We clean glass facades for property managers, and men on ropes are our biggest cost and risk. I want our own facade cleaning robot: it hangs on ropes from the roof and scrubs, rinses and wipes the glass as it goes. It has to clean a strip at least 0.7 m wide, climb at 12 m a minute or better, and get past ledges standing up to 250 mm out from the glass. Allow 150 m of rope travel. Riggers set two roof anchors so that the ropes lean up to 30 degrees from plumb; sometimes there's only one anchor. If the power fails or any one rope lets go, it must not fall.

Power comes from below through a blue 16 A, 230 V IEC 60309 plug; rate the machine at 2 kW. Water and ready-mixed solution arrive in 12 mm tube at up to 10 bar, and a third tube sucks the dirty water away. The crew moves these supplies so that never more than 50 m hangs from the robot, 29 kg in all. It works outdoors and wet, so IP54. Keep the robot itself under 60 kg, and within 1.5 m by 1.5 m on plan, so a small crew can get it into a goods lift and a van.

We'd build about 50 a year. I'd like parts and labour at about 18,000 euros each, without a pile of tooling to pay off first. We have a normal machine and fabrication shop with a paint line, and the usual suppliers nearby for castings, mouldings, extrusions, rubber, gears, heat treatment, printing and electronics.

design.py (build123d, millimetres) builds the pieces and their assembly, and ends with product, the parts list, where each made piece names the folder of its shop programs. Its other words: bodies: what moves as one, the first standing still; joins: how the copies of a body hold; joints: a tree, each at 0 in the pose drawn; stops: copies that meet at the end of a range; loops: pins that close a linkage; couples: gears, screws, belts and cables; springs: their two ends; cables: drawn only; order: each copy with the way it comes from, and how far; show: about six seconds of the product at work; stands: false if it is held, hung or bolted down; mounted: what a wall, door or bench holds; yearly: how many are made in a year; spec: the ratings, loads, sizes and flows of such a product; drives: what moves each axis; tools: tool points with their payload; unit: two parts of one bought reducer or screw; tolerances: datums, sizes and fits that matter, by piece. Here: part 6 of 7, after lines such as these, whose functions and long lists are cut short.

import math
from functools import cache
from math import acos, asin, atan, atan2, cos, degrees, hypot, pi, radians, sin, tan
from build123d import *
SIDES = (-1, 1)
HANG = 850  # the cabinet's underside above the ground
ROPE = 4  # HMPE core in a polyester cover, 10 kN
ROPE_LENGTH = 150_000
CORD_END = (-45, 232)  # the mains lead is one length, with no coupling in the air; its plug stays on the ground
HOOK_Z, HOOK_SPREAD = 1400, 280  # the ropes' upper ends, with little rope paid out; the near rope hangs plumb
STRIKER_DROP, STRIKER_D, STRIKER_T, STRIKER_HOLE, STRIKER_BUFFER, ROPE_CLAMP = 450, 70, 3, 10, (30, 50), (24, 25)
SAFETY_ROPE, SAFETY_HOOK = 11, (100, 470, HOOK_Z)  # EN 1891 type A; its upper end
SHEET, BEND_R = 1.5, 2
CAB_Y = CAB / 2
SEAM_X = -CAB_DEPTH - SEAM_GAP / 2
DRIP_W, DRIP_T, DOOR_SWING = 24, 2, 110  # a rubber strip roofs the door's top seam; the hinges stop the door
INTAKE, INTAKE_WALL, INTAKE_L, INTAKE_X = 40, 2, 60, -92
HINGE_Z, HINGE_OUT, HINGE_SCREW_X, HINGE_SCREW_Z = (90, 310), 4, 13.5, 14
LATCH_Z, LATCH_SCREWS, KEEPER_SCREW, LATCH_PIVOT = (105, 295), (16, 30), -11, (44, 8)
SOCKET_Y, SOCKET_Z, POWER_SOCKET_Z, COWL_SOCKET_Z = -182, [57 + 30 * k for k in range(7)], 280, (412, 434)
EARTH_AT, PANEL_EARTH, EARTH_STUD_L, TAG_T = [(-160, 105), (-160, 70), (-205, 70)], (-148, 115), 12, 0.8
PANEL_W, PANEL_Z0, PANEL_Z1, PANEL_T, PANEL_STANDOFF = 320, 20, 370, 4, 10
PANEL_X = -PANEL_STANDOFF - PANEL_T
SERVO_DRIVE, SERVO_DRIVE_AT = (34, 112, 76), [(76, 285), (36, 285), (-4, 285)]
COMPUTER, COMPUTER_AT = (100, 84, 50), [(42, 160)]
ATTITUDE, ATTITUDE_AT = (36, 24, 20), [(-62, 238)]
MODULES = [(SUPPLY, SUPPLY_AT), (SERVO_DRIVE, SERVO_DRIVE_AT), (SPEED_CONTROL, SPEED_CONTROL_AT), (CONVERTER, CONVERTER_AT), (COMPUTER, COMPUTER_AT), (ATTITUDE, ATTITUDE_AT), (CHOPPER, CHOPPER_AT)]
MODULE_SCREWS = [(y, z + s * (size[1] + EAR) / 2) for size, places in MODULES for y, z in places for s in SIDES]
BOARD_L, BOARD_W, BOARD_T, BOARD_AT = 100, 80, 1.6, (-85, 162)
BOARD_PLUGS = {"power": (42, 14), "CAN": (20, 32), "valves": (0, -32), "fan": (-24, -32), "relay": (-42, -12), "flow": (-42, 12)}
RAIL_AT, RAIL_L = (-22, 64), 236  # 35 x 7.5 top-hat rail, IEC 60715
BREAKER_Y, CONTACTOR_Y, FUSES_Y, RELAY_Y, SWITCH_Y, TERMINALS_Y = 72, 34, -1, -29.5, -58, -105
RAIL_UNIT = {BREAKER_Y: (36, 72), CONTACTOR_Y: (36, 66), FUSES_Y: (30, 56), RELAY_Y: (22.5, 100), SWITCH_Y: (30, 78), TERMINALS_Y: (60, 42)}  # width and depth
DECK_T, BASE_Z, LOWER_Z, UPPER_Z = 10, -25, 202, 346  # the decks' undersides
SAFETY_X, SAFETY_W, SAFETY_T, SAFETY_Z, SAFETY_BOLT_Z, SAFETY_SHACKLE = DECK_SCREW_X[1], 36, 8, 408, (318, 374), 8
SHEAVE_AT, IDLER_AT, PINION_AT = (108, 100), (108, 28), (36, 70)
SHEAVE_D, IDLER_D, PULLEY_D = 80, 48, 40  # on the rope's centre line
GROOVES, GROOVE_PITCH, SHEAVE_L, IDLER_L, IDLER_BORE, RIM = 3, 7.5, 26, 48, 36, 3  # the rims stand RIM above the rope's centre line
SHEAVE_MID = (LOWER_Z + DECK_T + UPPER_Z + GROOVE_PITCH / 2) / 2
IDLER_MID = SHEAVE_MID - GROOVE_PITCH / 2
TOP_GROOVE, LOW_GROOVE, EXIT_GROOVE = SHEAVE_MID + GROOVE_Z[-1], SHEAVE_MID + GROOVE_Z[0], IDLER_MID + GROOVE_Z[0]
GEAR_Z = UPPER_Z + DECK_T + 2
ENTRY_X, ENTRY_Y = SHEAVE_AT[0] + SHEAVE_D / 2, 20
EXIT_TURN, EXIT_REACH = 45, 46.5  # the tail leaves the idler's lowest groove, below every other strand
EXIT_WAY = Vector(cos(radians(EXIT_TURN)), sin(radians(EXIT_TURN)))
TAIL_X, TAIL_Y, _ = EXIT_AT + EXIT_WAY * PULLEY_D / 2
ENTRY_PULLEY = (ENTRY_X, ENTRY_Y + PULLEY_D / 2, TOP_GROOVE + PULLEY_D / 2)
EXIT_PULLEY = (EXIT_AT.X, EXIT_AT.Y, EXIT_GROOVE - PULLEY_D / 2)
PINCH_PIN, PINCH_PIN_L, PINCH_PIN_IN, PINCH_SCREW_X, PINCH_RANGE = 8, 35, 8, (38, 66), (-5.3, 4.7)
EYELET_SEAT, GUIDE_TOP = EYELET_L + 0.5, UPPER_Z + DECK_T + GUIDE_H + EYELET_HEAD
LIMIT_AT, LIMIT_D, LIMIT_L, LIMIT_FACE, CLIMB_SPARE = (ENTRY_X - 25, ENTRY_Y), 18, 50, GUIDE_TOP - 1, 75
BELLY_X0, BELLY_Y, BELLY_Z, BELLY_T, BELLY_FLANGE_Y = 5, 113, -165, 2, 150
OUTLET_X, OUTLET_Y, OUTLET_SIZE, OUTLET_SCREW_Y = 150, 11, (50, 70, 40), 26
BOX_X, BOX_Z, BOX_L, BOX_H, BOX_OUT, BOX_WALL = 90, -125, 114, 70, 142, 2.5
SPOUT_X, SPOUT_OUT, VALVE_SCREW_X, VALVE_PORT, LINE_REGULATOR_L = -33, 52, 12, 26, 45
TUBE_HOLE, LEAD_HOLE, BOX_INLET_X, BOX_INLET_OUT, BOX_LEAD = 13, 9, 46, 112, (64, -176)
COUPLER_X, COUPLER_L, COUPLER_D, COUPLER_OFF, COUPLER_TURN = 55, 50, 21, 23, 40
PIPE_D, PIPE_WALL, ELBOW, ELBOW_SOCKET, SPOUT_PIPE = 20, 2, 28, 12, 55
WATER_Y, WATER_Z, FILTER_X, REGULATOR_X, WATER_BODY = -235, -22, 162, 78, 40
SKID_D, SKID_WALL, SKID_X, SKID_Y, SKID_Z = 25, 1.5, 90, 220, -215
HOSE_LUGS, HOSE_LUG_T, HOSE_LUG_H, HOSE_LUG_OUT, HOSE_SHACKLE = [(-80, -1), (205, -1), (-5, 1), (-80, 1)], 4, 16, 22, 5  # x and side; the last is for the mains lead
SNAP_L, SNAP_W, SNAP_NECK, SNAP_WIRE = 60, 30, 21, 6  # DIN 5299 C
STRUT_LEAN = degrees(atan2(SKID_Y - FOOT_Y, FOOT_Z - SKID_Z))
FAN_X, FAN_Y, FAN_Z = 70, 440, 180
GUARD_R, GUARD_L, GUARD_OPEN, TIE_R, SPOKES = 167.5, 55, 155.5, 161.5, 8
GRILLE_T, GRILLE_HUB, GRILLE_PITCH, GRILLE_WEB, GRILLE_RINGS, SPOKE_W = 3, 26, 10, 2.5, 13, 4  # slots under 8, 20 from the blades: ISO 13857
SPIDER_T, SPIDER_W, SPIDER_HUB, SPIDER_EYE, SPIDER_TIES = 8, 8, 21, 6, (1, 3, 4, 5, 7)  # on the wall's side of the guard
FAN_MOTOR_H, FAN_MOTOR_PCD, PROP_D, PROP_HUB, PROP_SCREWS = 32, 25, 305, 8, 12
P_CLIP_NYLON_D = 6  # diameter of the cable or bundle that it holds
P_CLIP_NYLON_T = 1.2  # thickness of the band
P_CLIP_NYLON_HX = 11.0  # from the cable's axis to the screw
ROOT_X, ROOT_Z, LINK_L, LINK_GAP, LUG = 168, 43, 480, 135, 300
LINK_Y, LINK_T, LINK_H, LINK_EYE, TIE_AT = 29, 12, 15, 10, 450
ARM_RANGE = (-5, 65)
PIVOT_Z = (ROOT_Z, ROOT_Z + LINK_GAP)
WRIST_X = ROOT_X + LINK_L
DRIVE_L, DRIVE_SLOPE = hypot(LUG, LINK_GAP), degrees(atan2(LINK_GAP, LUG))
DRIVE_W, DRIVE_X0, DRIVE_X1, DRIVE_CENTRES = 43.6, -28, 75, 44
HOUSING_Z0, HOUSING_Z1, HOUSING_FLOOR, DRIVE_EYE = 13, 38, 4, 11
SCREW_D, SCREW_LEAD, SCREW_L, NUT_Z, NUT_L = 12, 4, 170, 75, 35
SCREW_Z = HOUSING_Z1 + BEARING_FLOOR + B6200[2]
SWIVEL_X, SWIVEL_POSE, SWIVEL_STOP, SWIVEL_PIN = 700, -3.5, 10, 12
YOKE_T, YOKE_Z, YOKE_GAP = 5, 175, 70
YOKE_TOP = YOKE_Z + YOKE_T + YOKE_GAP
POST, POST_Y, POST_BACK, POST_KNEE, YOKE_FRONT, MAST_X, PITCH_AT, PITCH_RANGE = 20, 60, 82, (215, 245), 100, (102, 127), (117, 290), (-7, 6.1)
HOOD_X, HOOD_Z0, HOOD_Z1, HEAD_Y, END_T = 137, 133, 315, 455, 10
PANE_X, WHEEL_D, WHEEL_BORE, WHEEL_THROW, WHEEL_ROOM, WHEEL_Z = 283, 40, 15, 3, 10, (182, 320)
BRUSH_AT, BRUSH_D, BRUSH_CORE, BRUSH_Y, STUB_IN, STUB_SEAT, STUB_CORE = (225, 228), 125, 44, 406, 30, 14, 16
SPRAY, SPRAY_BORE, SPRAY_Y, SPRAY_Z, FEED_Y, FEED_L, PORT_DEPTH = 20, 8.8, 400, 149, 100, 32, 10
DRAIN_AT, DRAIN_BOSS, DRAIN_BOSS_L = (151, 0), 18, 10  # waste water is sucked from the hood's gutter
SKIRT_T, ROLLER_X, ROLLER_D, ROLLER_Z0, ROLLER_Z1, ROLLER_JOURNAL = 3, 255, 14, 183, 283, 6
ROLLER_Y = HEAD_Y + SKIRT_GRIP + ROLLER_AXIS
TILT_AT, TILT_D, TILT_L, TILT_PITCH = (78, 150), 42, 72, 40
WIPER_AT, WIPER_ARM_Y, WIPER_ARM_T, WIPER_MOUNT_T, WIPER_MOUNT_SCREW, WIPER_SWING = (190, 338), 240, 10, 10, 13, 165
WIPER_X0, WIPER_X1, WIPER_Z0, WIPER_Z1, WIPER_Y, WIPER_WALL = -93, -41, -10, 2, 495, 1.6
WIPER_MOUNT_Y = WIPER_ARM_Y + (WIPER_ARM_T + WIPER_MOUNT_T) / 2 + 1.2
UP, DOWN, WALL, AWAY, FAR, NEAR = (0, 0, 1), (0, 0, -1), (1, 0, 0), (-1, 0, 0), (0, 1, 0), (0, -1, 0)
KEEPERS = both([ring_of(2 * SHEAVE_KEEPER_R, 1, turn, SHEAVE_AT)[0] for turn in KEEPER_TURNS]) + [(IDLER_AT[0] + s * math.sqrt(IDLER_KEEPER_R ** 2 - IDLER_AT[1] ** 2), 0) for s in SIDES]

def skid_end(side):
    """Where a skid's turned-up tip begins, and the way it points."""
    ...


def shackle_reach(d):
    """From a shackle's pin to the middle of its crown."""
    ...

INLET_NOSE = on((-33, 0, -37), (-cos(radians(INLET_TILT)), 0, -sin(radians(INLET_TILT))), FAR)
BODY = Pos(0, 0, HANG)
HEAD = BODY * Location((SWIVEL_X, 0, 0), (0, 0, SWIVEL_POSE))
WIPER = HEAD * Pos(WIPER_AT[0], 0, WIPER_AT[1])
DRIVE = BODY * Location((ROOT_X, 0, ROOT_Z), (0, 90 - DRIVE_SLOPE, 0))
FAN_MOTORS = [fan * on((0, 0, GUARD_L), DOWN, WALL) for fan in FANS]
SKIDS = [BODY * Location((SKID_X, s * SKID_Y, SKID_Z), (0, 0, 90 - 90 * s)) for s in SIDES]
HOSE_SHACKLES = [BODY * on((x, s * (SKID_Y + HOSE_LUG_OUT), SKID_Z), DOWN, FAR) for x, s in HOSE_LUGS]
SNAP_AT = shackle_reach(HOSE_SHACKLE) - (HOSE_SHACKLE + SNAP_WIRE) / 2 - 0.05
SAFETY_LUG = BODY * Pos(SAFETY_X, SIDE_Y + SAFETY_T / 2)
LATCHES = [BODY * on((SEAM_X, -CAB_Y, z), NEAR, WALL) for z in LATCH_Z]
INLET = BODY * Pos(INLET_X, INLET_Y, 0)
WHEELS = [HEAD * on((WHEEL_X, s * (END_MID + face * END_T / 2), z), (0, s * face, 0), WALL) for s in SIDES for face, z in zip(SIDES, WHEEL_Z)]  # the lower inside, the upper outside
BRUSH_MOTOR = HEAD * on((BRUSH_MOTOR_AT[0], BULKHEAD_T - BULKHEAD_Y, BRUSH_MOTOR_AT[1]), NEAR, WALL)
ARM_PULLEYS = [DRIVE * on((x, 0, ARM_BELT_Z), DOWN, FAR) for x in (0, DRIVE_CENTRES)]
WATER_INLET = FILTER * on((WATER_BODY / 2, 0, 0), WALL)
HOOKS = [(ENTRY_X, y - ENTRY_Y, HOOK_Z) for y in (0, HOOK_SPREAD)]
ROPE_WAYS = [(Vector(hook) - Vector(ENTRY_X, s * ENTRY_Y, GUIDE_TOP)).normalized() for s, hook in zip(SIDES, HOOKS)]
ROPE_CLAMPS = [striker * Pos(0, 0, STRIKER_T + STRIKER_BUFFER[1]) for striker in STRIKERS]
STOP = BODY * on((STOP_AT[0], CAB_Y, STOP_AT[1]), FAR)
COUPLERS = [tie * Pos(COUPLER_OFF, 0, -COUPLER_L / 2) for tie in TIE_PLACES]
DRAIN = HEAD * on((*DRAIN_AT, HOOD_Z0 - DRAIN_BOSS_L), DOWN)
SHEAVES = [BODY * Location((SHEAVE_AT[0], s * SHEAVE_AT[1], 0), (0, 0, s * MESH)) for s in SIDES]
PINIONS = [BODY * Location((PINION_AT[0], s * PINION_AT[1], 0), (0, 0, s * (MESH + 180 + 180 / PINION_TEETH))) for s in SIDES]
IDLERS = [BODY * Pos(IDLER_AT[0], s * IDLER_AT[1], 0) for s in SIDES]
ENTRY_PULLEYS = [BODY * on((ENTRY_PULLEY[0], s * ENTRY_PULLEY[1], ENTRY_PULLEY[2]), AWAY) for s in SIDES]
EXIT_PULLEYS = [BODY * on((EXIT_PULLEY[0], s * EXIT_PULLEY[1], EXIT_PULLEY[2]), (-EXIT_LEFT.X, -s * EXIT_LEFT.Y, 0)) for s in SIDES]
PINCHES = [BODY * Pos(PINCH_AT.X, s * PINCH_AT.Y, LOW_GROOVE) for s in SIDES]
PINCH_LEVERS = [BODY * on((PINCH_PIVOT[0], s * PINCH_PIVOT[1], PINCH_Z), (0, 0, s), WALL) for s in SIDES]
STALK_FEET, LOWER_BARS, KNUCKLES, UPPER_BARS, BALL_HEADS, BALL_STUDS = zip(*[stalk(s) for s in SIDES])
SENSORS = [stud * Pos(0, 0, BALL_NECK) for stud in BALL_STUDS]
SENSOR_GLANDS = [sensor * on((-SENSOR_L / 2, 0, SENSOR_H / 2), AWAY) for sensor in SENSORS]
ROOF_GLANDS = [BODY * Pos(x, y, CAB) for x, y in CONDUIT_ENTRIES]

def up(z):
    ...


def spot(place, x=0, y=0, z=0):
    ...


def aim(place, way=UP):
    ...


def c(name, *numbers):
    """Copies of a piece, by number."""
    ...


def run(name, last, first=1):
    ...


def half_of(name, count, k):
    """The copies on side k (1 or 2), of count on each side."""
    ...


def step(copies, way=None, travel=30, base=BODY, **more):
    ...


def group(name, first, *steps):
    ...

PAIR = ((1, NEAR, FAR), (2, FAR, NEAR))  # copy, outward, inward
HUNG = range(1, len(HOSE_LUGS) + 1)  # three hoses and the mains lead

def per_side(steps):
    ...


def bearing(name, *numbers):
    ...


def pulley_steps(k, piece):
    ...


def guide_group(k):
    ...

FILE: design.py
FRAME_ORDER = [
    step(c("Lower deck")),
    *per_side(lambda k, out, back: [
        group(f"root {k}", c("Root plate", k), step(half_of("Root dowel", 2, k), UP, 10), step(c("Arm buffer", k), back), step(c("Buffer screw", k), back)),
        step([f"@root {k}"], DOWN), step(half_of("Root top screw", 2, k), UP)]),
    step(c("Nip guard"), UP, 40), step(run("Nip guard screw", 2), UP),
    *per_side(lambda k, out, back: [
        guide_group(k + 2), step([f"@guide {k + 2}"], UP, 60), step(half_of("Lower deck screw", 2, k + 1), DOWN),
        group(f"sheave {k}", c("Sheave shaft", k), step(bearing("Sheave", k), DOWN, 20), step(c("Sheave key", k), WALL, 10, SHEAVES[k - 1]),
              step(c("Traction sheave", k), UP, 130), step(c("Sheave sleeve", k), UP, 90), step(bearing("Sheave", k + 2), UP, 45)),
        step([f"@sheave {k}"], UP, 170),
        group(f"idler {k}", c("Idler sheave", k), step(bearing("Idler", k), DOWN), step(c("Idler spacer", k), UP, 45), step(bearing("Idler", k + 2), UP), step(c("Idler axle", k), DOWN, 110), step(c("Idler sleeve", k), UP, 55)),
        step([f"@idler {k}"], UP, 170), step(c("Lower deck screw", k), DOWN),
        group(f"lever {k}", c("Pinch lever", k), step(c("Pinch pin", k), out, 15), *pulley_steps(k + 4, c("Pinch roller", k)), step(c("Pinch spring", k), out, 35)),
        group(f"pinch {k}", c("Near pinch block" if k == 1 else "Far pinch block"), step(c("Pinch shim", k), UP), step([f"@lever {k}"], back, 40), step(c("Pinch pivot", k), UP, 35)),
        step([f"@pinch {k}"], out, 60), step(half_of("Lower deck screw", 2, k + 3), DOWN)]),
    group("upper deck", c("Upper deck"), *per_side(lambda k, out, back: [guide_group(k), step([f"@guide {k}"], DOWN), step(half_of("Entry block screw", 2, k), UP)]),
          step(run("Keeper bar", len(KEEPERS)), DOWN), step(run("Keeper bar screw", len(KEEPERS)), UP)),
    step(["@upper deck"], UP, 130), step(run("Upper deck screw", 2), UP),
    *per_side(lambda k, out, back: [
        step(c("Climber motor", k) + c("Climber motor shaft", k), DOWN, 180), step(half_of("Gearbox screw", 4, k), UP),
        step(c("Gear spacer", k), UP), step(c("Gear key", k), WALL, 10, SHEAVES[k - 1]), step(c("Sheave gear", k), UP), step(c("Climber pinion", k), UP)]),
    step(run("Gear washer", 4), UP), step(run("Gear screw", 4), UP),
    step(c("Base deck"), DOWN), step(run("Root foot screw", 4), DOWN), step(run("Fairlead", 2), UP, 15),
]


def cheek_steps(k, out):
    """The dowels line up couplers and swivel bars before the screws go in."""
    return [step(half_of("Coupler dowel", 2, k) + half_of("Swivel dowel", 4, k), out, 15), step(half_of("Coupler screw", 2, k) + half_of("Cheek screw", 4, k), out)]


ARM_ORDER = [
    group("arm motor", c("Drive plate"), step(bearing("Screw"), UP, 30, DRIVE), step(c("Arm motor") + c("Arm motor shaft"), UP, 40, DRIVE), step(run("Arm motor screw", 4), DOWN, 20, DRIVE),
          step(c("Ball screw") + c("End buffer") + c("Ball nut"), UP, 50, DRIVE), step(c("Screw lock nut"), DOWN, 30, DRIVE), step(c("Screw pulley") + c("Arm motor pulley"), DOWN, 30, DRIVE),
          *[step(c("Arm pulley screw", k), WALL, 10, pulley) for k, pulley in enumerate(ARM_PULLEYS, 1)], step(c("Arm belt"), in_place="wound"),  # endless: it goes on with its pulleys
          step(c("Drive housing"), DOWN, 30, DRIVE), step(run("Housing screw", 4), DOWN, 40, DRIVE), *per_side(lambda k, out, back: [step(c("Housing bush", k), out, 12)]),
          step(c("Push tube"), UP, 130, DRIVE), step(c("Guide tube"), UP, 270, DRIVE), step(c("Tube lock screw"), AWAY, 20, DRIVE),
          step(c("Guide bush"), UP, 110, DRIVE), step(c("Rod wiper"), UP, 110, DRIVE), step(c("Rod eye"), UP, 20, DRIVE),
          *per_side(lambda k, out, back: [step(c("Eye bush", k), out, 10)]), step(c("Cross pin", 2), NEAR, 40),
          *per_side(lambda k, out, back: [step(c("Lug spacer", k), out, 20), step(c("Upper link", k), out), step(c("Link screw", k + 2), out), step(half_of("Link bush", 2, k + 2), out, 12)])),
    group("lower links", c("Cross pin"), *per_side(lambda k, out, back: [step(c("Lower link", k), out), step(c("Link screw", k), out), step(half_of("Link bush", 2, k), out, 12)])),
    step(["@arm motor"], WALL, 70), step(["@lower links"], WALL, 200),
    step(c("Link pin", 1, 2), NEAR, 100), step(c("Pin clip", 1, 2), WALL, 15),
    group("wrist", c("Wrist cheek"), step(c("Wrist coupler"), FAR), step(run("Swivel bar", 2) + c("Spring bar"), FAR), *cheek_steps(*PAIR[0][:2]),
          step(c("Wrist cheek", 2), FAR), step(c("Wrist coupler", 2), AWAY), *cheek_steps(*PAIR[1][:2]),
          step(c("Swivel bush"), DOWN, 15), step(c("Swivel bush", 2), UP, 15), step(c("Swivel pin"), UP, 80)),
    step(["@wrist"], WALL, 40), step(c("Link pin", 3, 4), NEAR, 100), step(c("Pin clip", 3, 4), UP, 15),
]

OUTSIDE_ORDER = [
    *per_side(lambda k, out, back: [
        group(f"side {k}", c("Side plate", k), step(c("Edge trim", k), in_place="wound"),  # pushed on round the window
              step(half_of("Outrigger", 2, k), out), step(half_of("Outrigger screw", 4, k), back),
              *([step(c("Safety lug"), out), step(run("Safety bolt", 2), out), step(run("Safety nut", 2), back)] if k == 2 else [])),
        step([f"@side {k}"], out), step(half_of("Deck screw", 6, k), out)]),
    step(run("Rope guide", 2), UP), step(run("Guide screw", 6), UP), step(run("Guide eyelet", 2), UP, 15),
    group("cover", c("Gear cover"), step(run("Limit switch", 2), UP, 50), step(run("Limit switch nut", 2), UP, 40), step(c("Limit switch nut", 3, 4), DOWN, 20)),
    step(["@cover"], UP, 200), step(run("Cover screw", 4), WALL), step(c("Safety shackle"), UP), step(c("Safety shackle pin"), FAR, 40),
    group("outlet", c("Rope outlet"), step(c("Fairlead", 3, 4), UP, 15), step(c("Fairlead", 5, 6), DOWN, 15)),
    group("belly", c("Belly"), step(c("Belly back"), AWAY), step(["@outlet"], DOWN), step(run("Outlet screw", 2), UP),
          *per_side(lambda k, out, back: [step(c("Water valve", k), out), step(half_of("Valve screw", 2, k), back), step(c("Belly grommet", k), out, 10)]),
          step(c("Solution regulator"), FAR), step(c("Near valve box"), NEAR, 70), step(c("Far valve box"), FAR, 80), *per_side(lambda k, out, back: [step(half_of("Box screw", 4, k), back)]),
          step(c("Tube grommet") + c("Box grommet"), UP, 10), step(c("Tube grommet", 2), WALL, 10), step(c("Elbow", 1, 2), DOWN), step(run("Spout pipe", 2), WALL),
          step(c("Brake resistor"), UP, 140), step(run("Resistor screw", 2), DOWN), step(run("Resistor nut", 2), UP, 140)),
    step(["@belly"], DOWN),
    *per_side(lambda k, out, back: [
        group(f"skid {k}", c("Skid", k), step(half_of("Skid strut", 2, k), (0, -sin(radians(STRUT_LEAN)), cos(radians(STRUT_LEAN))), 30, SKIDS[k - 1]), step(c("Foot bar", k), UP),
              step(c("Hose lug", *[n for n, (_, s) in enumerate(HOSE_LUGS, 1) if s == SIDES[k - 1]]), out),
              *[step(c("Skid plug", 2 * k - 1 + n), skid_end(s)[1], 20) for n, s in enumerate(SIDES)],
              step(c("Hose coupler", k) + c("Coupler collet", k), WALL, 20, COUPLERS[k - 1]), step(c("Coupler tie", k), in_place="tied")),
        step([f"@skid {k}"], out, 150), step(half_of("Foot screw", 2, k), DOWN)]),
    *[s for k in HUNG for s in (group(f"hook {k}", c("Hose shackle", k), step(c("Snap hook", k), along=f"Hose shackle-{k}")), step([f"@hook {k}"], DOWN), step(c("Hose shackle pin", k), FAR, 25, HOSE_SHACKLES[k - 1]))],
    group("regulator", c("Pressure regulator"), step(c("Nipple"), WALL), step(c("Water filter"), WALL), step(c("Flow sensor"), AWAY), step(c("Inlet fitting") + c("Inlet collet"), WALL),
          *[step(c("Gauge", k) + c("Gauge dial", k), NEAR) for k in (1, 2)], step(c("Regulator bracket"), FAR), step(run("Regulator screw", 4), FAR)),
    step(["@regulator"], NEAR, 80), step(run("Regulator foot screw", 2), UP),
    *per_side(lambda k, out, back: [
        group(f"fan {k}", c("Fan grille", k), step(c("Motor spider", k), WALL), step(c("Fan stator", k) + c("Fan rotor", k), AWAY), step(half_of("Fan motor screw", 4, k), WALL),
              step(c("Near propeller" if k == 1 else "Far propeller"), AWAY), step(half_of("Propeller screw", 2, k), AWAY), step(half_of("Guard tie", SPOKES, k), AWAY),
              step(c("Lead clip", k), WALL), step(half_of("Rear grille screw", SPOKES, k), WALL), step(c("Guard ring", k), AWAY, 60), step(c("Fan bracket", k), AWAY), step(c("Fan grille", k + 2), AWAY),
              step(half_of("Front grille screw", SPOKES, k), AWAY)),
        step([f"@fan {k}"], out, 80), step(half_of("Bracket screw", 8, k), AWAY)]),
]


def in_head(copies, way, travel=30):
    return step(copies, way, travel, HEAD)


def wheel_steps(k, way):
    return [in_head(c(name, k), way) for name in ("Pane wheel", "Wheel eccentric", "Wheel screw")]


def head_end(k, out, back):
    return [in_head(c("Gutter seal", k), out), in_head(half_of("Bulkhead standoff", 4, k), out), in_head(half_of("Bulkhead screw", 4, k), back, 12),
            group(f"end plate {k}", c("Near end plate" if k == 1 else "Far end plate"), in_head(bearing("Brush", k), back, 12), *wheel_steps(2 * k - 1, back)),
            in_head([f"@end plate {k}"], out), in_head(half_of("End face screw", 4, k), out)]


HEAD_ORDER = [
    group("case", c("Driver case"), in_head(run("Case socket", 4), DOWN), *[{"put": c("Case socket nut", k), "path": [[0, 0, 12], aim(HEAD, (0, -180, 0))]} for k in (4, 3, 2, 1)],
          in_head(c("Breather"), DOWN), {"put": c("Breather nut"), "path": [[0, 0, 12], aim(HEAD, (0, 60, 0))]}),
    group("squeegee", c("Squeegee rail"), in_head(c("Squeegee blade"), NEAR, 2 * WIPER_Y), *per_side(lambda k, out, back: [in_head(c("Rail cap", k), out)]),
          in_head(run("Rail cap screw", 2), UP), in_head(run("Squeegee arm", 2), UP), in_head(run("Squeegee screw", 4), DOWN)),
    group("squeegee drive", c("Squeegee motor mount"), in_head(c("Squeegee motor") + c("Squeegee motor shaft"), FAR), in_head(run("Squeegee motor screw", 4), NEAR)),
    group("spray rail", c("Spray rail"), in_head(run("Nozzle", 6), UP), *per_side(lambda k, out, back: [in_head(c("Rail plug", k), out)])),
    group("brush", c("Brush"), *per_side(lambda k, out, back: [in_head(c("Brush stub", k), out, 40), in_head(c("Brush pin", k), WALL, 50)]), in_head(c("Bulkhead"), NEAR, 60),
          in_head(c("Brush motor") + c("Brush motor shaft"), FAR, 40), in_head(run("Brush motor screw", 4), NEAR), in_head(c("Brush pulley") + c("Brush motor pulley"), NEAR, 40),
          in_head(run("Brush pulley screw", 2), WALL, 10), step(c("Brush belt"), in_place="wound"),  # endless: it goes on with its pulleys
          *head_end(*PAIR[0])),
    group("far end", c("Bulkhead", 2), *head_end(*PAIR[1])),
    # The case goes on with its ends open; each driver is held in from an end while its screws are driven
    group("head", c("Hood"), in_head(c("Drain boss"), DOWN), in_head(run("Belt cover nut", 2), WALL, 10), in_head(["@case"], AWAY), in_head(run("Case screw", 2), WALL),
          *per_side(lambda k, out, back: [{"put": c("Case nut", k), "path": [aim(HEAD, (-12, 0, 0)), aim(HEAD, Vector(out) * 40)]},
                                          in_head(c("Head driver", k), out, 140), in_head(half_of("Driver screw", 2, k), WALL), in_head(c("Case cap", k), out)]),
          in_head(run("Case cap screw", 2), UP), in_head(c("Hood grommet"), AWAY, 10), in_head(c("Belt cover"), AWAY), in_head(run("Belt cover screw", 2), AWAY),
          in_head(run("Hood stiffener", 2), WALL, 150), in_head(run("Pitch bracket", 2), AWAY), in_head(run("Bracket top screw", 2) + run("Bracket foot screw", 2) + run("Spring seat screw", 2), AWAY, 40),
          *per_side(lambda k, out, back: [
              group(f"post {k}", c("Yoke post", k), in_head(c("Pitch bush", 2 * k - 1), NEAR, 12), in_head(c("Pitch bush", 2 * k), FAR, 12), in_head(c("Pitch spring", k), WALL)),
              in_head([f"@post {k}"], AWAY, 40), in_head(c("Pitch pin", k), back, 40), in_head(c("Pitch clip", k), AWAY, 20)]),
          in_head(["@squeegee drive"], UP), in_head(c("Mount screw", 3, 4), DOWN), in_head(["@squeegee"], NEAR, 12),
          group("squeegee bearing", c("Squeegee bearing"), in_head(c("Squeegee bush"), FAR, 15)), in_head(["@squeegee bearing"], NEAR), in_head(c("Mount screw", 1, 2), DOWN),
          in_head(c("Squeegee pin"), NEAR), in_head(run("Squeegee set screw", 2), UP), in_head(c("Drain fitting") + c("Drain collet"), DOWN),
          in_head(["@spray rail"], NEAR, 2 * HEAD_Y), *[in_head(c("Feed valve", k) + c("Feed collet", k), AWAY) for k in (1, 2)],
          in_head(["@brush"], NEAR, 2 * HEAD_Y + 10), in_head(["@far end"], FAR, 60), in_head(c("Near end band"), NEAR), in_head(c("Far end band"), FAR),
          in_head(run("End top screw", 4), UP), in_head(run("End back screw", 4), AWAY),
          in_head(c("Splash lip"), WALL), in_head(c("Splash lip", 2), WALL),
          *per_side(lambda k, out, back: [in_head(c("Side skirt", k), out), in_head(half_of("Skirt spacer", 2, k), out), in_head(c("Roller block", 2 * k - 1), out), in_head(c("Roller screw", 2 * k - 1), out, 40),
                                          in_head(c("Edge roller", k), UP), in_head(c("Roller block", 2 * k), UP), in_head(c("Roller screw", 2 * k), out, 40), *wheel_steps(2 * k, out)]),
          in_head(c("Yoke plate", 2), AWAY, 60), in_head(c("Yoke screw", 3, 4), UP)),
    group("lower yoke", c("Yoke plate"), in_head(c("Tilt sensor"), DOWN), in_head(run("Tilt screw", 2), UP)),
    in_head(["@head"], WALL, 120), in_head(c("Swivel screw", 2), UP, 20), in_head(["@lower yoke"], DOWN), in_head(c("Yoke screw", 1, 2) + c("Swivel screw"), DOWN),
    step(run("Short spring post", 2) + run("Long spring post", 2), UP), step(c("Near spring") + c("Far spring"), UP), step(run("Spring washer", 4), UP),
    step(run("Short post screw", 2) + run("Long post screw", 2), UP, 40), in_head(c("Short conduit"), AWAY), in_head(c("Elbow", 3), AWAY), in_head(c("Long conduit"), FAR), in_head(c("Cable gland"), FAR),
    in_head(run("Case plug", 2) + run("Socket cap", 2), DOWN, 8), in_head(run("Case plug nut", 2), DOWN, 8), step(c("Line connector"), FAR),
]


def inside(copies, *moves):
    """Through the cabinet's mouth; moves lead from their place to where the way out is straight."""
    return {"put": copies, "path": [*map(list, moves), [-220, 0, 0]]}


LINK_TIES, UPPER_TIES = run("Near link tie", 2) + run("Far link tie", 2), run("Upper link tie", 2)
STRIKER, STRIKER_BODIES = ("Striker plate", "Striker buffer", "Rope clamp"), ("near striker", "far striker")
EARTH_STACK = ("Earth washer", "Earth tag", "Earth nut")
RAIL_UNITS = ("Terminal blocks", "Network switch", "Safety relay", "Fuse block", "Contactor", "Breaker")
CABINET_ORDER = [
    group("cowl back", c("Cowl back"), step(run("Exhaust nut", 4), AWAY, 10)),
    group("cowl", c("Cowl"), step(c("Stalk foot nut", 1, 2), FAR, 10), step(c("Cowl front"), AWAY), step(["@cowl back"], WALL)),
    group("floor", c("Cabinet floor"), step(run("Earth stud", 2), DOWN, 15), step(c("Air intake"), DOWN)),
    group("roof", c("Cabinet roof"), step(run("Cooler nut", 4), UP, 10), step(c("Vent collar"), UP)),
    group("cabinet", c("Cabinet shell"), step(run("Latch nut", 4), FAR, 10), step(run("Hinge nut", 8, 5), NEAR, 10), step(run("Plate standoff", 4), WALL, 15), step(run("Filter nut", 8), AWAY, 10),
          step(c("Mouth frame"), AWAY), step(["@floor"], DOWN), step(["@roof"], UP), step(["@cowl"], UP),
          *[inside(run(name, 2), (0, 0, 30)) for name in EARTH_STACK], step(c("Air filter"), DOWN, INTAKE_L),
          step(run("Filter louvre", 2) + run("Filter mat", 2), WALL), step(run("Filter screw", 8), WALL),
          step(run("Exhaust mat", 2), WALL), step(run("Exhaust louvre", 2), WALL), step(run("Exhaust screw", 4), WALL),
          inside(c("Floor grommet"), (0, 0, 30), (0, -20, 0)), inside(c("Roof grommet"), (0, 0, -30)),
          step(c("Door gasket"), AWAY), step(c("Power inlet"), DOWN), inside(run("Inlet screw", 4), (0, 0, 40), (0, -20, 0)),
          inside(c("Cooling fan"), (0, 0, -30)), inside(run("Cooler screw", 4), (0, 0, -40)),
          inside(c("Stalk backing"), (0, -30, 0)), *per_side(lambda k, out, back: [step(c("Stalk foot", k), out), step(half_of("Stalk foot screw", 2, k), out)]),
          step(run("Socket", 3) + run("Motor socket", 5) + c("Sensor socket") + c("Power socket") + run("Cowl socket", 2), WALL), inside(run("Socket nut", 4) + run("Power socket nut", 6), (-12, 0, 0), (0, 30, 20)),
          step(c("Antenna"), NEAR), inside(c("Antenna nut"), (0, 30, 0), (0, 0, -20)), step(c("Conduit gland", 1, 2), UP), inside(run("Gland nut", 2), (0, 0, -30)),
          step(run("Latch base", 2) + run("Latch lever", 2), NEAR), step(run("Latch screw", 4), NEAR),
          step(c("Plug", 2, 3), WALL, 8), step(c("Plug nut", 2, 3), WALL, 8)),  # their leads reach out of the frame
    step(["@cabinet"], AWAY), step(run("Cabinet screw", 4), AWAY),
    group("electrics", c("Mounting plate"), step(run("Board standoff", 4) + c("Earth stud", 4), WALL, 15), *[step(c(name, 4), AWAY) for name in EARTH_STACK], step(c("Control board"), AWAY), step(run("Board screw", 4), AWAY),
          step(c("Hat rail"), AWAY), step(run("Hat rail screw", 2), AWAY), *[step(c(name), FAR, RAIL_L) for name in RAIL_UNITS],
          step(c("Power supply") + run("Servo drive", 3) + run("Speed controller", 2) + c("Converter") + c("Vision computer") + c("Inertial sensor") + c("Brake chopper"), AWAY),
          step(run("Module screw", len(MODULE_SCREWS)), AWAY)),
    step(["@electrics"], AWAY, 190), step(run("Plate screw", 4), AWAY), step(c("Stop button") + c("Stop button head"), FAR, 50), inside(c("Stop button nut"), (0, -45, 0)),
    group("door bottom", c("Door bottom"), step(c("Earth stud", 3), DOWN, 15)),
    group("door", c("Door skin"), step(run("Keeper nut", 2), FAR, 10), step(run("Hinge nut", 4), NEAR, 10), step(["@door bottom"], DOWN), step(c("Door top"), UP),
          step(c("Mouth frame", 2), WALL), *[step(c(name, 3), UP) for name in EARTH_STACK],
          step(run("Latch keeper", 2), NEAR), step(run("Keeper screw", 2), NEAR)),
    step(["@door"], FAR, 30), step(run("Fixed leaf", 2) + run("Door leaf", 2), FAR), step(run("Hinge screw", 8), FAR), step(c("Drip strip"), UP),
    step(c("Plug") + run("Motor plug", 5) + c("Sensor plug") + c("Power plug"), WALL, 8), step(c("Plug nut") + run("Motor plug nut", 5) + c("Sensor plug nut") + c("Power plug nut"), WALL, 8),
    step(c("Locking ring") + c("Power connector"), UP, 30, INLET * INLET_NOSE), step(c("Mains plug"), DOWN),
    *per_side(lambda k, out, back: [
        group(f"sensor {k}", c("Sensor housing", k), step(c("Conduit gland", k + 2), AWAY, 15, SENSORS[k - 1]), step(c("Gland nut", k + 2), WALL, 130, SENSORS[k - 1]),
              step(c("Range camera", k), WALL, 100, SENSORS[k - 1]), step(c("Sensor window", k), WALL, 10, SENSORS[k - 1]), step(c("Ball head", k) + c("Ball knob", k) + c("Ball stud", k), DOWN, 15, SENSORS[k - 1])),
        *[s for n, (bars, link) in enumerate((((2 * k - 1, 2 * k), c("Stalk knuckle", k)), ((2 * k + 3, 2 * k + 4), [f"@sensor {k}"]))) for s in (
            step(c("Stalk bar", bars[0]), AWAY), step(c("Stalk bar", bars[1]), WALL), step(c("Stalk screw", k + 4 * n), AWAY, 40), step(c("Stalk nut", k + 4 * n), WALL),
            step(link, UP, 40, (LOWER_BARS, UPPER_BARS)[n][k - 1]), step(c("Stalk screw", k + 4 * n + 2), AWAY, 40), step(c("Stalk nut", k + 4 * n + 2), WALL))]]),
    step(LINK_TIES + UPPER_TIES, in_place="tied"), step(run("Rope hook", 3), UP), *[step(run(name, 2), UP) for name in STRIKER],
]
ORDER = FRAME_ORDER + ARM_ORDER + OUTSIDE_ORDER + HEAD_ORDER + CABINET_ORDER


def named(steps):
    """Every copy that these steps put in."""
    return [name for s in steps for name in (named(s["steps"]) if "group" in s else s["put"]) if name[0] != "@"]


def built(name):
    return named([s for s in ORDER if s.get("group") == name])


BODIES = {"roof": run("Rope hook", 3), "frame": []}
for k, side in ((1, "near"), (2, "far")):
    BODIES |= {
        f"{side} sheave": [f"{n}-{k}" for n in ("Sheave shaft", "Traction sheave", "Sheave key", "Gear key", "Gear spacer", "Sheave gear", "Gear washer", "Gear screw")]
        + c("Sheave sleeve", k) + c("Sheave bearing inner", k, k + 2),
        f"{side} pinion": c("Climber motor shaft", k) + c("Climber pinion", k) + c("Gear washer", k + 2) + c("Gear screw", k + 2),
        f"{side} idler": c("Idler sheave", k) + c("Idler bearing outer", k, k + 2),
        f"{side} entry pulley": c("Guide pulley", k) + c("Pulley bearing outer", k),
        f"{side} exit pulley": c("Guide pulley", k + 2) + c("Pulley bearing outer", k + 2),
        f"{side} pinch lever": c("Pinch lever", k) + c("Pinch pin", k) + c("Pulley bearing inner", k + 4) + c("Pulley shim", k + 4, k + 10) + c("Pulley screw", k + 4),
        f"{side} pinch roller": c("Pinch roller", k) + c("Pulley bearing outer", k + 4),
        f"{side} propeller": c("Fan rotor", k) + c(f"{side.title()} propeller") + half_of("Propeller screw", 2, k),
        f"{side} edge roller": c("Edge roller", k),
        STRIKER_BODIES[k - 1]: [f"{name}-{k}" for name in STRIKER],
    }
BODIES |= {
    "upper links": run("Upper link", 2) + run("Link bush", 8, 5) + c("Cross pin", 2) + c("Link screw", 3, 4) + run("Lug spacer", 2) + UPPER_TIES,
    "lower links": built("lower links") + LINK_TIES,
    "drive case": [f"{n}-1" for n in ("Drive housing", "Drive plate", "Arm motor", "Screw bearing outer", "Guide tube", "Tube lock screw", "Guide bush", "Rod wiper", "Arm belt")]
    + run("Housing bush", 2) + run("Housing screw", 4) + run("Arm motor screw", 4),
    "ball screw": [f"{n}-1" for n in ("Ball screw", "End buffer", "Screw bearing inner", "Screw lock nut", "Screw pulley", "Arm pulley screw")],
    "arm rotor": c("Arm motor shaft") + c("Arm motor pulley") + c("Arm pulley screw", 2),
    "push rod": c("Ball nut") + c("Push tube") + c("Rod eye") + run("Eye bush", 2),
    "wrist": [n for n in built("wrist") if n != "Swivel pin-1"] + c("Link pin", 3, 4) + c("Pin clip", 3, 4) + run("Short spring post", 2) + run("Short post screw", 2) + c("Spring washer", 1, 3) + c("Near spring") + c("Far spring") + c("Line connector"),
    "yoke": built("lower yoke") + c("Yoke plate", 2) + c("Swivel pin") + run("Swivel screw", 2) + run("Yoke post", 2) + run("Yoke screw", 4) + run("Pitch bush", 4) + run("Pitch spring", 2)
    + run("Long spring post", 2) + run("Long post screw", 2) + c("Spring washer", 2, 4),
    **{f"pane wheel {k}": c("Pane wheel", k) for k in (1, 2, 3, 4)},
    "brush": c("Brush") + run("Brush stub", 2) + run("Brush pin", 2) + run("Brush bearing inner", 2) + c("Brush pulley") + c("Brush pulley screw"),
    "brush rotor": c("Brush motor shaft") + c("Brush motor pulley") + c("Brush pulley screw", 2),
    "squeegee": built("squeegee") + c("Squeegee pin") + run("Squeegee set screw", 2) + c("Squeegee motor shaft"),
    "door": built("door") + built("door bottom") + run("Door leaf", 2) + run("Hinge screw", 4),
    "stop button": c("Stop button head"),
    "lower latch": c("Latch lever"),
    "upper latch": c("Latch lever", 2),
    "safety shackle": c("Safety shackle") + c("Safety shackle pin"),
    **{f"hose hook {k}": c("Hose shackle", k) + c("Hose shackle pin", k) + c("Snap hook", k) for k in HUNG},
}
for name, steps in (("head", HEAD_ORDER), ("frame", ORDER)):
    taken = {copy for copies in BODIES.values() for copy in copies}
    BODIES[name] = [copy for copy in named(steps) if copy not in taken]


def joined(how, *sets):
    """Each set is (copies, what they are joined to); one partner serves them all, or each has its own."""
    return [[a, b, how] for ones, others in sets for a, b in zip(ones, others * len(ones) if len(others) == 1 else others)]


def twice(copies):
    return [copy for copy in copies for _ in SIDES]


JOINS = [
    # TIG welds, before the powder coat
    *joined("weld", (c("Cabinet roof") + c("Cabinet floor") + c("Mouth frame"), c("Cabinet shell")), (c("Air intake"), c("Cabinet floor")), (c("Vent collar"), c("Cabinet roof")),
            (c("Cowl front") + c("Cowl back"), c("Cowl")),
            (c("Cowl") + c("Cowl front") + c("Cowl back"), c("Cabinet roof")), (c("Door top") + c("Door bottom") + c("Mouth frame", 2), c("Door skin")), (c("Belly back"), c("Belly")),
            (run("Skid strut", 4), twice(run("Skid", 2))), (run("Skid strut", 4), twice(run("Foot bar", 2))), (c("Hose lug", *HUNG), twice(run("Skid", 2))), (c("Drain boss"), c("Hood"))),
    *joined("press", (run("Latch nut", 4) + run("Hinge nut", 8, 5) + run("Plate standoff", 4), c("Cabinet shell")), (c("Stalk foot nut", 1, 2), c("Cowl")),
            (run("Keeper nut", 2) + run("Hinge nut", 4), c("Door skin")), (run("Cooler nut", 4), c("Cabinet roof")), (run("Board standoff", 4), c("Mounting plate")),
            (run("Earth stud", 2), c("Cabinet floor")), (c("Earth stud", 3, 4), c("Door bottom") + c("Mounting plate")), (c("Air filter"), c("Air intake")),
            (run("Gauge dial", 2), run("Gauge", 2)),  # as sold
            (c("Solution regulator"), c("Water valve", 2)),  # its stem is pushed into the port, whose collet grips it all round
            (run("Pulley bearing outer", 6), run("Guide pulley", 4) + run("Pinch roller", 2)), (run("Keeper pin", 4), run("Pulley block", 4)), (run("Pinch pin", 2), run("Pinch lever", 2)),
            (run("Root dowel", 4), twice(run("Root plate", 2))), (run("Coupler dowel", 4), twice(run("Wrist coupler", 2))), (run("Swivel dowel", 8), twice(run("Swivel bar", 2)) * 2),
            (run("Sheave bearing inner", 4), run("Sheave shaft", 2) * 2), (run("Idler bearing outer", 4), run("Idler sheave", 2) * 2),
            (c("Screw bearing outer"), c("Drive plate")), (run("Brush bearing outer", 2), c("Near end plate") + c("Far end plate")),
            (run("Brush pin", 2), run("Brush stub", 2)), (run("Skid plug", 4), twice(run("Skid", 2))),
            (run("Link bush", 8), twice(run("Lower link", 2) + run("Upper link", 2))), (run("Housing bush", 2), c("Drive housing")), (run("Eye bush", 2), c("Rod eye")),
            (c("Guide bush") + c("Rod wiper"), c("Guide tube")), (run("Swivel bush", 2), run("Swivel bar", 2)), (c("Squeegee bush"), c("Squeegee bearing")),
            (run("Pitch bush", 4), twice(run("Yoke post", 2))), (run("Belt cover nut", 2), c("Hood")), (run("Filter nut", 8), c("Cabinet shell")), (run("Exhaust nut", 4), c("Cowl back"))),
    # adhesive back on the gasket, retaining compound on the guide tube, epoxy on the ceramic eyelets, solvent cement between PVC, polyurethane adhesive elsewhere
    *joined("glue", (c("Door gasket"), c("Mouth frame")), (c("Guide tube"), c("Drive plate")), (run("Sensor window", 2), run("Sensor housing", 2)), (run("Splash lip", 2), c("Hood")),
            (c("Elbow", 1, 2), c("Near valve box") + c("Far valve box")), (run("Spout pipe", 2), c("Elbow", 1, 2)), (c("Short conduit") + c("Long conduit"), c("Elbow", 3)),
            (c("Short conduit"), c("Driver case")), (run("Gutter seal", 2), run("Bulkhead", 2)), (c("Drip strip"), c("Cabinet roof")), (c("Cable gland"), c("Long conduit")),
            (run("Guide eyelet", 2), run("Rope guide", 2)), (run("Fairlead", 2), c("Base deck")), (run("Fairlead", 6, 3), c("Rope outlet")),
            (run("Striker plate", 2) + run("Rope clamp", 2), run("Striker buffer", 2) * 2)),
    # Neutral silicone, which a knife parts for service, fills the play round the caps' plugs and beds the case and the heads of its screws on the hood
    *joined("glue", (run("Case cap", 2) + c("Hood"), c("Driver case"))),
    *joined("clamp", ([f"{name}-1" for name in RAIL_UNITS], c("Hat rail"))),  # each by its own spring clip
    *joined("tie", (run("Coupler tie", 2), run("Skid", 2)), (run("Coupler tie", 2), run("Hose coupler", 2)), (LINK_TIES, twice(run("Lower link", 2))), (UPPER_TIES, c("Upper link", 2))),
    *joined("linked", (c("Snap hook", *HUNG), c("Hose shackle", *HUNG))),
]


def hinge(name, on, place, way=UP, moves=None, **more):
    return {"name": name, "type": "hinge", "on": on, "moves": moves or name, "at": spot(place), "axis": aim(place, way), **more}


def drive_length(angle):
    return hypot(LUG * cos(radians(angle)), LINK_GAP + LUG * sin(radians(angle)))


ROPE_PER_DEGREE = pi * SHEAVE_D / 360
JOINTS = [
    {"name": "hoist", "type": "cord", "on": "roof", "moves": "frame", "at": spot(BODY, *HOOKS[0]), "axis": list(DOWN), "range": [LIMIT_FACE + CLIMB_SPARE + STRIKER_DROP - HOOK_Z, ROPE_LENGTH]},

    *[joint for k, side in enumerate(("near", "far")) for joint in (
        hinge(f"{side} sheave", "frame", SHEAVES[k] * up(SHEAVE_MID), (0, 0, -SIDES[k])),
        hinge(f"{side} pinion", "frame", PINIONS[k] * up(GEAR_Z), (0, 0, -SIDES[k])),
        hinge(f"{side} idler", "frame", IDLERS[k] * up(IDLER_MID), (0, 0, -SIDES[k])),
        hinge(f"{side} entry pulley", "frame", ENTRY_PULLEYS[k]),
        hinge(f"{side} exit pulley", "frame", EXIT_PULLEYS[k]),
        hinge(f"{side} pinch lever", "frame", PINCH_LEVERS[k], range=list(PINCH_RANGE), holds_by="load"),  # its spring holds the roller on the rope
        hinge(f"{side} pinch roller", f"{side} pinch lever", PINCHES[k]),
        hinge(f"{side} propeller", "frame", FAN_MOTORS[k] * up(FAN_MOTOR_H), (0, 0, -SIDES[k])))],
    hinge("arm", "frame", BODY * Pos(ROOT_X, 0, PIVOT_Z[1]), NEAR, "upper links", range=list(ARM_RANGE)),
    hinge("lower links", "frame", BODY * Pos(ROOT_X, 0, ROOT_Z), NEAR, range=list(ARM_RANGE)),
    hinge("wrist", "upper links", BODY * Pos(WRIST_X, 0, PIVOT_Z[1]), FAR, range=list(ARM_RANGE)),
    hinge("drive case", "frame", DRIVE, NEAR, range=[-5, 49]),
    {"name": "push rod", "type": "slide", "on": "drive case", "moves": "push rod", "at": spot(DRIVE, z=NUT_Z), "axis": aim(DRIVE), "range": [round(drive_length(a) - DRIVE_L, 2) for a in ARM_RANGE]},
    hinge("ball screw", "drive case", DRIVE * up(SCREW_Z)),
    hinge("arm rotor", "drive case", DRIVE * Pos(DRIVE_CENTRES, 0, HOUSING_Z1)),
    hinge("swivel", "wrist", HEAD * up(YOKE_TOP), moves="yoke", range=[s * SWIVEL_STOP - SWIVEL_POSE for s in SIDES], holds_by="load"),  # the pane turns it against its two springs
    hinge("pitch", "yoke", HEAD * Pos(PITCH_AT[0], 0, PITCH_AT[1]), FAR, "head", range=list(PITCH_RANGE), holds_by="load"),
    *[hinge(f"pane wheel {k}", "head", place * up(WHEEL_ROOM / 2)) for k, place in enumerate(WHEELS, 1)],
    hinge("brush", "head", HEAD * Pos(BRUSH_AT[0], 0, BRUSH_AT[1]), FAR),
    hinge("brush rotor", "head", BRUSH_MOTOR, DOWN),
    hinge("squeegee", "head", WIPER, FAR, range=[0, WIPER_SWING]),
    *[hinge(f"{side} edge roller", "head", HEAD * Pos(ROLLER_X, s * ROLLER_Y, ROLLER_Z0)) for s, side in zip(SIDES, ("near", "far"))],
    *[hinge(f"{name} latch", "frame", latch * Pos(LATCH_PIVOT[0], 0, LATCH_PIVOT[1]), FAR, range=[0, 100], holds_by=[f"Latch lever-{k}", f"Latch keeper-{k}"])
      for k, name, latch in zip((1, 2), ("lower", "upper"), LATCHES)],
    {"name": "stop button", "type": "slide", "on": "frame", "moves": "stop button", "at": spot(STOP), "axis": aim(STOP, DOWN), "range": [0, 5]},
    *[hinge(name, "roof", place, slack=True) for name, place in zip(STRIKER_BODIES, ROPE_CLAMPS)],  # clamped on its rope, it twists with it
    hinge("safety shackle", "frame", SAFETY_LUG * up(SAFETY_Z), FAR, slack=True),
    *[hinge(f"hose hook {k}", "frame", place, FAR, slack=True) for k, place in enumerate(HOSE_SHACKLES, 1)],
    hinge("door", "frame", BODY * Pos(SEAM_X, CAB_Y + HINGE_OUT, HINGE_Z[0]), DOWN, range=[0, DOOR_SWING], after={"lower latch": 90, "upper latch": 90}, holds_by="hand"),
]


# ---------------------------------------------------------------- ropes, hoses and cables

def at(body, base, *points):
    return [(body, (base * Pos(*p)).position) for p in points]


def framed(*points):
    return at("frame", BODY, *points)


def headed(*points):
    return at("head", HEAD, *points)


def passing(body, point, way):
    return [body, [round(v, 2) for v in point], [round(v, 4) for v in Vector(way).normalized()]]


def cable(d, finish, corners, radius=None):
    """Runs from the first corner to the last and rounds those between; without a radius, as widely as it can."""
    points = [p for _, p in corners]
    legs = [b - a for a, b in zip(points, points[1:])]
    turns = [0, *[tan(radians(a.get_angle(b)) / 2) for a, b in zip(legs, legs[1:])], 0]
    through = [passing(*corners[0], legs[0])]
    for k, (body, point) in enumerate(corners[1:-1], 1):
        cut = turns[k] * min(radius or 1000, *[legs[n].length / (turns[n] + turns[n + 1]) for n in (k - 1, k)])
        through += [passing(body, point + legs[n].normalized() * s * cut, legs[n]) for n, s in ((k - 1, -1), (k, 1))]
    through.append(passing(*corners[-1], legs[-1]))
    return {"d": d, "finish": finish, "through": [a for a, b in zip(through, through[1:]) if (Vector(a[1]) - Vector(b[1])).length > 2] + through[-1:]}


def lead(d, corners, finish="black rubber"):
    return cable(d, finish, corners, 3.3 * d)


def rope(k, s):
    """From the hook through striker, guide, entry pulley, the grooves of sheave and idler, exit pulley and outlet to its anchor on the ground."""
    lean = degrees(asin((SHEAVE_D - IDLER_D) / 2 / (SHEAVE_AT[1] - IDLER_AT[1])))

    def wrap(centre, d, z, a0, a1):
        turns = [radians(a0 + (a1 - a0) * n / 4) for n in range(5)]
        return [((centre[0] + d / 2 * cos(a), centre[1] + d / 2 * sin(a), z), (-sin(a), cos(a), 0)) for a in turns]

    stops = [((ENTRY_X, ENTRY_Y, GUIDE_TOP), DOWN), ((ENTRY_X, ENTRY_Y, ENTRY_PULLEY[2]), DOWN), ((*ENTRY_PULLEY[:2], TOP_GROOVE), FAR)]
    for n in range(GROOVES):
        z, last = TOP_GROOVE - n * GROOVE_PITCH, n == GROOVES - 1
        stops += wrap(SHEAVE_AT, SHEAVE_D, z, -lean * bool(n), 180 + lean)
        stops += wrap(IDLER_AT, IDLER_D, z - GROOVE_PITCH / 2, 180 + lean, 270 + EXIT_TURN if last else 360 - lean)
    stops += [((*EXIT_PULLEY[:2], EXIT_GROOVE), EXIT_WAY), ((TAIL_X, TAIL_Y, EXIT_PULLEY[2]), DOWN), ((TAIL_X, TAIL_Y, BASE_Z), DOWN),
              *[((OUTLET_X, OUTLET_Y, z), DOWN) for z in (BELLY_Z, BELLY_Z - OUTLET_SIZE[2], -HANG)]]
    through = [passing("frame", (x, s * y, HANG + z), (u, s * v, w)) for (x, y, z), (u, v, w) in stops]
    above = [passing(body, point, -ROPE_WAYS[k]) for body, point in (("roof", spot(BODY, *HOOKS[k])), (STRIKER_BODIES[k], spot(ROPE_CLAMPS[k])), through[0][:2])]
    return [{"d": ROPE, "finish": "white plastic", "through": part} for part in (above, through)]


def module_end(size, places, along, k=0):
    """A place on a unit's terminal strip; along runs from -1 to 1."""
    (w, length, high), (y, z) = size, places[k]
    return PANEL_X - high - 6, y + w / 2 - 8, z + 0.3 * length * along


def rail_end(y, side):
    return PANEL_X - 0.7 * RAIL_UNIT[y][1], y + 3, RAIL_AT[1] + side * 32


def board_end(plug):
    u, v = BOARD_PLUGS[plug]
    return PANEL_X - 10 + PANEL_T - BOARD_T, BOARD_AT[0] - u, BOARD_AT[1] + v


def socket_end(z):
    return -9, SOCKET_Y, z


def earth_end(k, x, y, z=0):
    """A place beside the tag on an earth stud."""
    return EARTH_AT[k][0] + x, EARTH_AT[k][1] + y, SHEET + 2 * TAG_T + z


def wire(d, finish, start, end, *between):
    """Inside the cabinet: out from a terminal, across in front of the units, and back."""
    x = min(start[0], end[0], PANEL_X - RAIL_UNIT[RELAY_Y][1]) - 3.5 * d
    return lead(d, framed(start, (x, *start[1:]), *[(x, *p) for p in between], (x, *end[1:]), end), finish)


def plugged(z, *points):
    return framed((52, SOCKET_Y, z), *points)


RED, GREY_WIRE, GREEN, PALE, BRAID = "red plastic", "grey plastic", "#7ab030 plastic", "#b9c9d8 plastic", "#d9dadb plastic"
VALVE_Y, SPOUT_Y, SPOUT_Z = BELLY_Y + VALVE_PORT, BELLY_Y + SPOUT_OUT, BOX_Z - BOX_H / 2 - 1 - ELBOW
OUT_X, IN_X, SKID_FOOT = BOX_X + SPOUT_X, BOX_X - SPOUT_X, SKID_Z - SKID_D / 2
VALVE_Z, TILT_Z, FAR_FAN_Z, FAR_CLIMBER_Z, NEAR_CLIMBER_Z, NEAR_FAN_Z, ARM_Z = SOCKET_Z  # what each socket serves
COUPLER_Y, COUPLER_Z = SKID_Y + COUPLER_OFF * cos(radians(COUPLER_TURN)), SKID_Z + COUPLER_OFF * sin(radians(COUPLER_TURN))
MOTOR_PLUG_X, MOTOR_PLUG_Z, STATOR_X = PINION_AT[0] + 42, UPPER_Z - 190, FAN_X + GUARD_L
TILT_END = (TILT_AT[0], TILT_AT[1] + TILT_L / 2, YOKE_Z - TILT_D / 2 - 1)
LINK_FACE, CLIP_X = LINK_Y + LINK_T / 2, STATOR_X + GRILLE_T + SPIDER_T + P_CLIP_NYLON_D / 2 + P_CLIP_NYLON_T
LIMIT_LEAD_Z = LIMIT_FACE - LIMIT_L - 11
WIPER_MOTOR_END = WIPER_MOUNT_Y + WIPER_MOUNT_T / 2 + 107
HOSES = [  # start, the loop down to the grip, and the grip's two ends
    (at("frame", COUPLERS[0], (0, 0, 14)), [(-30, -COUPLER_Y, COUPLER_Z), (-158, -COUPLER_Y, -150), (-135, -COUPLER_Y, -340)], [(-87, -COUPLER_Y, -450), (-31, -COUPLER_Y, -812)]),
    (at("frame", WATER_INLET, (0, 0, 4)), [(250, WATER_Y, WATER_Z), (240, WATER_Y - 25, -180), (222, WATER_Y - 20, -380)], [(224, WATER_Y, -542), (260, WATER_Y, -776)]),
    (at("frame", COUPLERS[1], (0, 0, 14)), [(-62, COUPLER_Y + 40, COUPLER_Z), (-35, COUPLER_Y + 35, -300)], [(9, COUPLER_Y + 8, -472), (36, COUPLER_Y + 8, -800)]),
]


SOLUTION_LOOP = [(250, -100), (250, -30), (198, -30), (198, BOX_Z), (IN_X, BOX_Z)]
CORD_GRIP = [(-90, CORD_END[1], -400), (-68, CORD_END[1], -550)]


def hook_end(k):
    return at(f"hose hook {k + 1}", HOSE_SHACKLES[k], (0, 0, SNAP_AT + SNAP_L - SNAP_WIRE))


def hose(k, start, loop, grip):
    """A 12 mm hose, its grip, and the grip's wire eye in the snap hook."""
    return [cable(12, PALE, start + framed(*loop, *grip, (*grip[1][:2], -HANG)), 80), cable(16, BRAID, framed(*grip)), cable(5, BRAID, hook_end(k) + framed(grip[0]))]


LINES = [
    *rope(0, -1), *rope(1, 1),
    cable(SAFETY_ROPE, "white plastic", at("safety shackle", SAFETY_LUG, (0, 0, SAFETY_Z + shackle_reach(SAFETY_SHACKLE))) + framed((150, 200, 490), (100, 310, 470), (100, 450, 620), (100, 470, 960)) + at("roof", BODY, SAFETY_HOOK)),
    # Pure water, ready-mixed cleaning solution and the suction line come up from the ground. Each hangs in a braided cable grip from its
    # snap hook, so its coupling carries only the loop above. The two valves open in turn, never together, and each line has its regulator.
    *[line for k, (start, loop, grip) in enumerate(HOSES) for line in hose(k, start, loop, grip)],
    cable(3, "white plastic", hook_end(0) + framed((-120, -280, -HANG))),  # a tag line, by which the crew steadies the robot
    lead(8, framed((REGULATOR_X - WATER_BODY / 2 - 30, WATER_Y, WATER_Z), (-6, WATER_Y, WATER_Z), (-6, WATER_Y, -71), (BOX_INLET_X, WATER_Y, -71), (BOX_INLET_X, WATER_Y, BOX_Z), (IN_X, WATER_Y, BOX_Z), (IN_X, 10 - VALVE_Y, BOX_Z))),
    lead(8, at("frame", COUPLERS[1], (0, 0, COUPLER_L - 10)) + framed((175, COUPLER_Y, COUPLER_Z), *[(x, BELLY_Y + BOX_INLET_OUT, z) for x, z in SOLUTION_LOOP], (IN_X, VALVE_Y + LINE_REGULATOR_L - 10, BOX_Z)), "#1d3f94 plastic"),
    *[cable(8, "black rubber", framed((OUT_X, s * (VALVE_Y - 10), BOX_Z), (OUT_X - 1, s * SPOUT_Y, BOX_Z), (OUT_X - 1, s * SPOUT_Y, SPOUT_Z - 1), (100, s * SPOUT_Y, SPOUT_Z), *loose)
            + at("drive case", BODY, sag) + at("wrist", BODY, rise) + headed((25, s * FEED_Y, 60), (55, s * FEED_Y, SPRAY_Z), (HOOD_X - FEED_L + 14, s * FEED_Y, SPRAY_Z)))
      for s, loose, sag, rise in ((-1, [(225, -SPOUT_Y, SPOUT_Z), (235, 110, -230), (330, 100, -450)], (520, 70, -440), (660, -20, -130)),
                                  (1, [(235, SPOUT_Y, SPOUT_Z), (340, 155, -285)], (590, 150, -335), (715, 130, -90)))],
    cable(8, "black rubber", at("frame", COUPLERS[0], (0, 0, COUPLER_L - 10)) + framed((345, -COUPLER_Y, COUPLER_Z), (300, -110, -70)) + at("lower links", BODY, *[(x, -LINK_FACE - 4, ROOT_Z - 3.5) for x in (320, 560)])
          + at("wrist", BODY, (640, -80, 0), (720, -60, 30)) + headed((80, 0, 60), (*DRAIN_AT, 60)) + at("head", DRAIN, (0, 0, 4)), 40),
]

# Supply rails
#   230 V, 10 A: IEC 60309 inlet, 16 A breaker with 30 mA trip, power supply
#   earth: from the inlet to a stud of its own in the floor, and to the earth terminal; from there to the supply, the mounting plate
#   and a second stud, which has the door's strap
#   48 V, 42 A: power supply, contactor, fused terminal blocks; 24 V, 10 A: converter, fed ahead of the contactor through a 7.5 A fuse, with four 3 A fuses behind it
#   0 V: from the terminal blocks straight back to the supply, 10 mm2 like the feed; the converter returns to the same blocks, and each outlet has a twisted pair
#   The most that runs together takes 38 A: propellers 20, climbers 10 (a full load at 0.25 m/s), arm 3, head 3.5, converter 1.5
# Loads, each with its driver and cable
#   climber motors, 48 V 10 A (16 A peak), with brake and encoder: servo drives 1 and 2, a hybrid cable each;
#   going down they feed back up to 190 W, which the chopper on the bus puts into the brake resistor (240 W at 54 V)
#   arm motor, 48 V 3 A (8 A peak), with brake and encoder: servo drive 3, hybrid cable
#   The encoders are absolute and the drives' logic has 24 V, so no axis loses its place
#   limit switches, 24 V: both outputs go to the limit inputs of drives 1 and 2, so either switch, or a broken lead, ends the climb
#   propeller motors, 48 V 10 A, with Hall sensors: speed controllers 1 and 2, a cable each
#   brush motor, 48 V 3 A, and squeegee motor, 24 V 1 A by pulse width: head drivers 1 and 2; 48 V and CAN come through the head cable
#   water valves, 24 V 0.2 A each, and cooling fan, 24 V 0.2 A: outputs of the control board; flow sensor: its counter input
#   inclinometer and inertial sensor, 24 V: from the CAN cable; range cameras, 4 W: power over Ethernet from the switch, in the conduits
# CAN is one line, from unit to unit: control board, inertial sensor, speed controllers, servo drives, computer, inclinometer (out and back), head.
# The inclinometer's cable has six cores for that: a pair out, a pair back and its supply. The board and the last head driver terminate the line.
# Two capped sockets of the driver case and the upper one of the cowl are spare.
# Stop: the button's two contacts and the control board's link watchdog feed the safety relay. It drops the contactor, opens both
# safe-torque-off inputs of the three servo drives and cuts the 24 V of their brakes, which close whatever the bus does; the board shuts the valves.
SERVOS = range(len(SERVO_DRIVE_AT))
CAN_LINE = [board_end("CAN"), module_end(ATTITUDE, ATTITUDE_AT, 0), *[module_end(size, places, 1, k) for size, places in MODULES[2:0:-1] for k in reversed(range(len(places)))],
            module_end(COMPUTER, COMPUTER_AT, 0), socket_end(TILT_Z), socket_end(POWER_SOCKET_Z)]
WIRING = [
    # The mains lead hangs in a cable grip from a snap hook of its own, 103 N at 50 m; the connector carries only the slack coil above the grip
    cable(8, "black rubber", at("frame", INLET * INLET_NOSE, (0, 0, 138), (0, 0, 180))
          + framed((-250, 195, -250), (-165, SKID_Y - 4, -335), (-70, SKID_Y - 8, -335), (-70, SKID_Y - 4, -262), (-125, SKID_Y, -262), (-102, CORD_END[1], -345), *CORD_GRIP, (*CORD_END, -690), (*CORD_END, 122 - HANG)), 100),
    cable(10, "dark grey plastic", framed(*CORD_GRIP)),
    cable(4, "dark grey plastic", hook_end(len(HOSES)) + framed(CORD_GRIP[0])),
    cable(16, "black rubber", at("frame", ROOF_GLANDS[0], (0, 0, 4), (0, 0, 85)) + framed((-182, -185, 630), (-185, -300, 800)) + at("frame", SENSOR_GLANDS[0], (0, 0, 90), (0, 0, 4))),
    cable(16, "black rubber", at("frame", ROOF_GLANDS[1], (0, 0, 4), (0, 0, 140)) + framed((-195, 290, 520), (-265, 440, 425), (-335, 480, 470)) + at("frame", SENSOR_GLANDS[1], (0, 0, 100), (0, 0, 4))),
    *[lead(7, plugged(z, (x, SOCKET_Y, z), (x, y, MOTOR_PLUG_Z), (MOTOR_PLUG_X, y, MOTOR_PLUG_Z))) for z, x, y in ((NEAR_CLIMBER_Z, 115, -PINION_AT[1]), (FAR_CLIMBER_Z, 107, PINION_AT[1]))],
    *[lead(P_CLIP_NYLON_D, plugged(z, *start, *[(CLIP_X, s * y, FAN_Z - s * P_CLIP_NYLON_HX) for y in (255, 310)], (160, s * 390, FAN_Z), (160, s * FAN_Y, FAN_Z), (STATOR_X, s * FAN_Y, FAN_Z)))
      for s, z, start in ((-1, NEAR_FAN_Z, [(CLIP_X, SOCKET_Y, NEAR_FAN_Z)]), (1, FAR_FAN_Z, [(112, SOCKET_Y, FAR_FAN_Z), (112, 190, FAR_FAN_Z)]))],
    cable(6, "black rubber", plugged(ARM_Z, (128, SOCKET_Y, ARM_Z), (134, SOCKET_Y, 110), (140, -98, 70), (140, -98, -90), (255, -40, -130)) + at("drive case", DRIVE, (115, 0, 100), (DRIVE_CENTRES + 20.5, 0, 100))),
    lead(4, plugged(VALVE_Z, (BOX_LEAD[0] + 1, SOCKET_Y, VALVE_Z), (*BOX_LEAD, -60), (*BOX_LEAD, BOX_Z + 8), (BOX_X - 14, 10 - SPOUT_Y, BOX_Z + 8))),
    lead(3, framed((BOX_X, -150, BOX_Z + 12), (BOX_X, -150, BOX_Z + 24), (BOX_X, 150, BOX_Z + 24), (BOX_X, 150, BOX_Z + 12))),
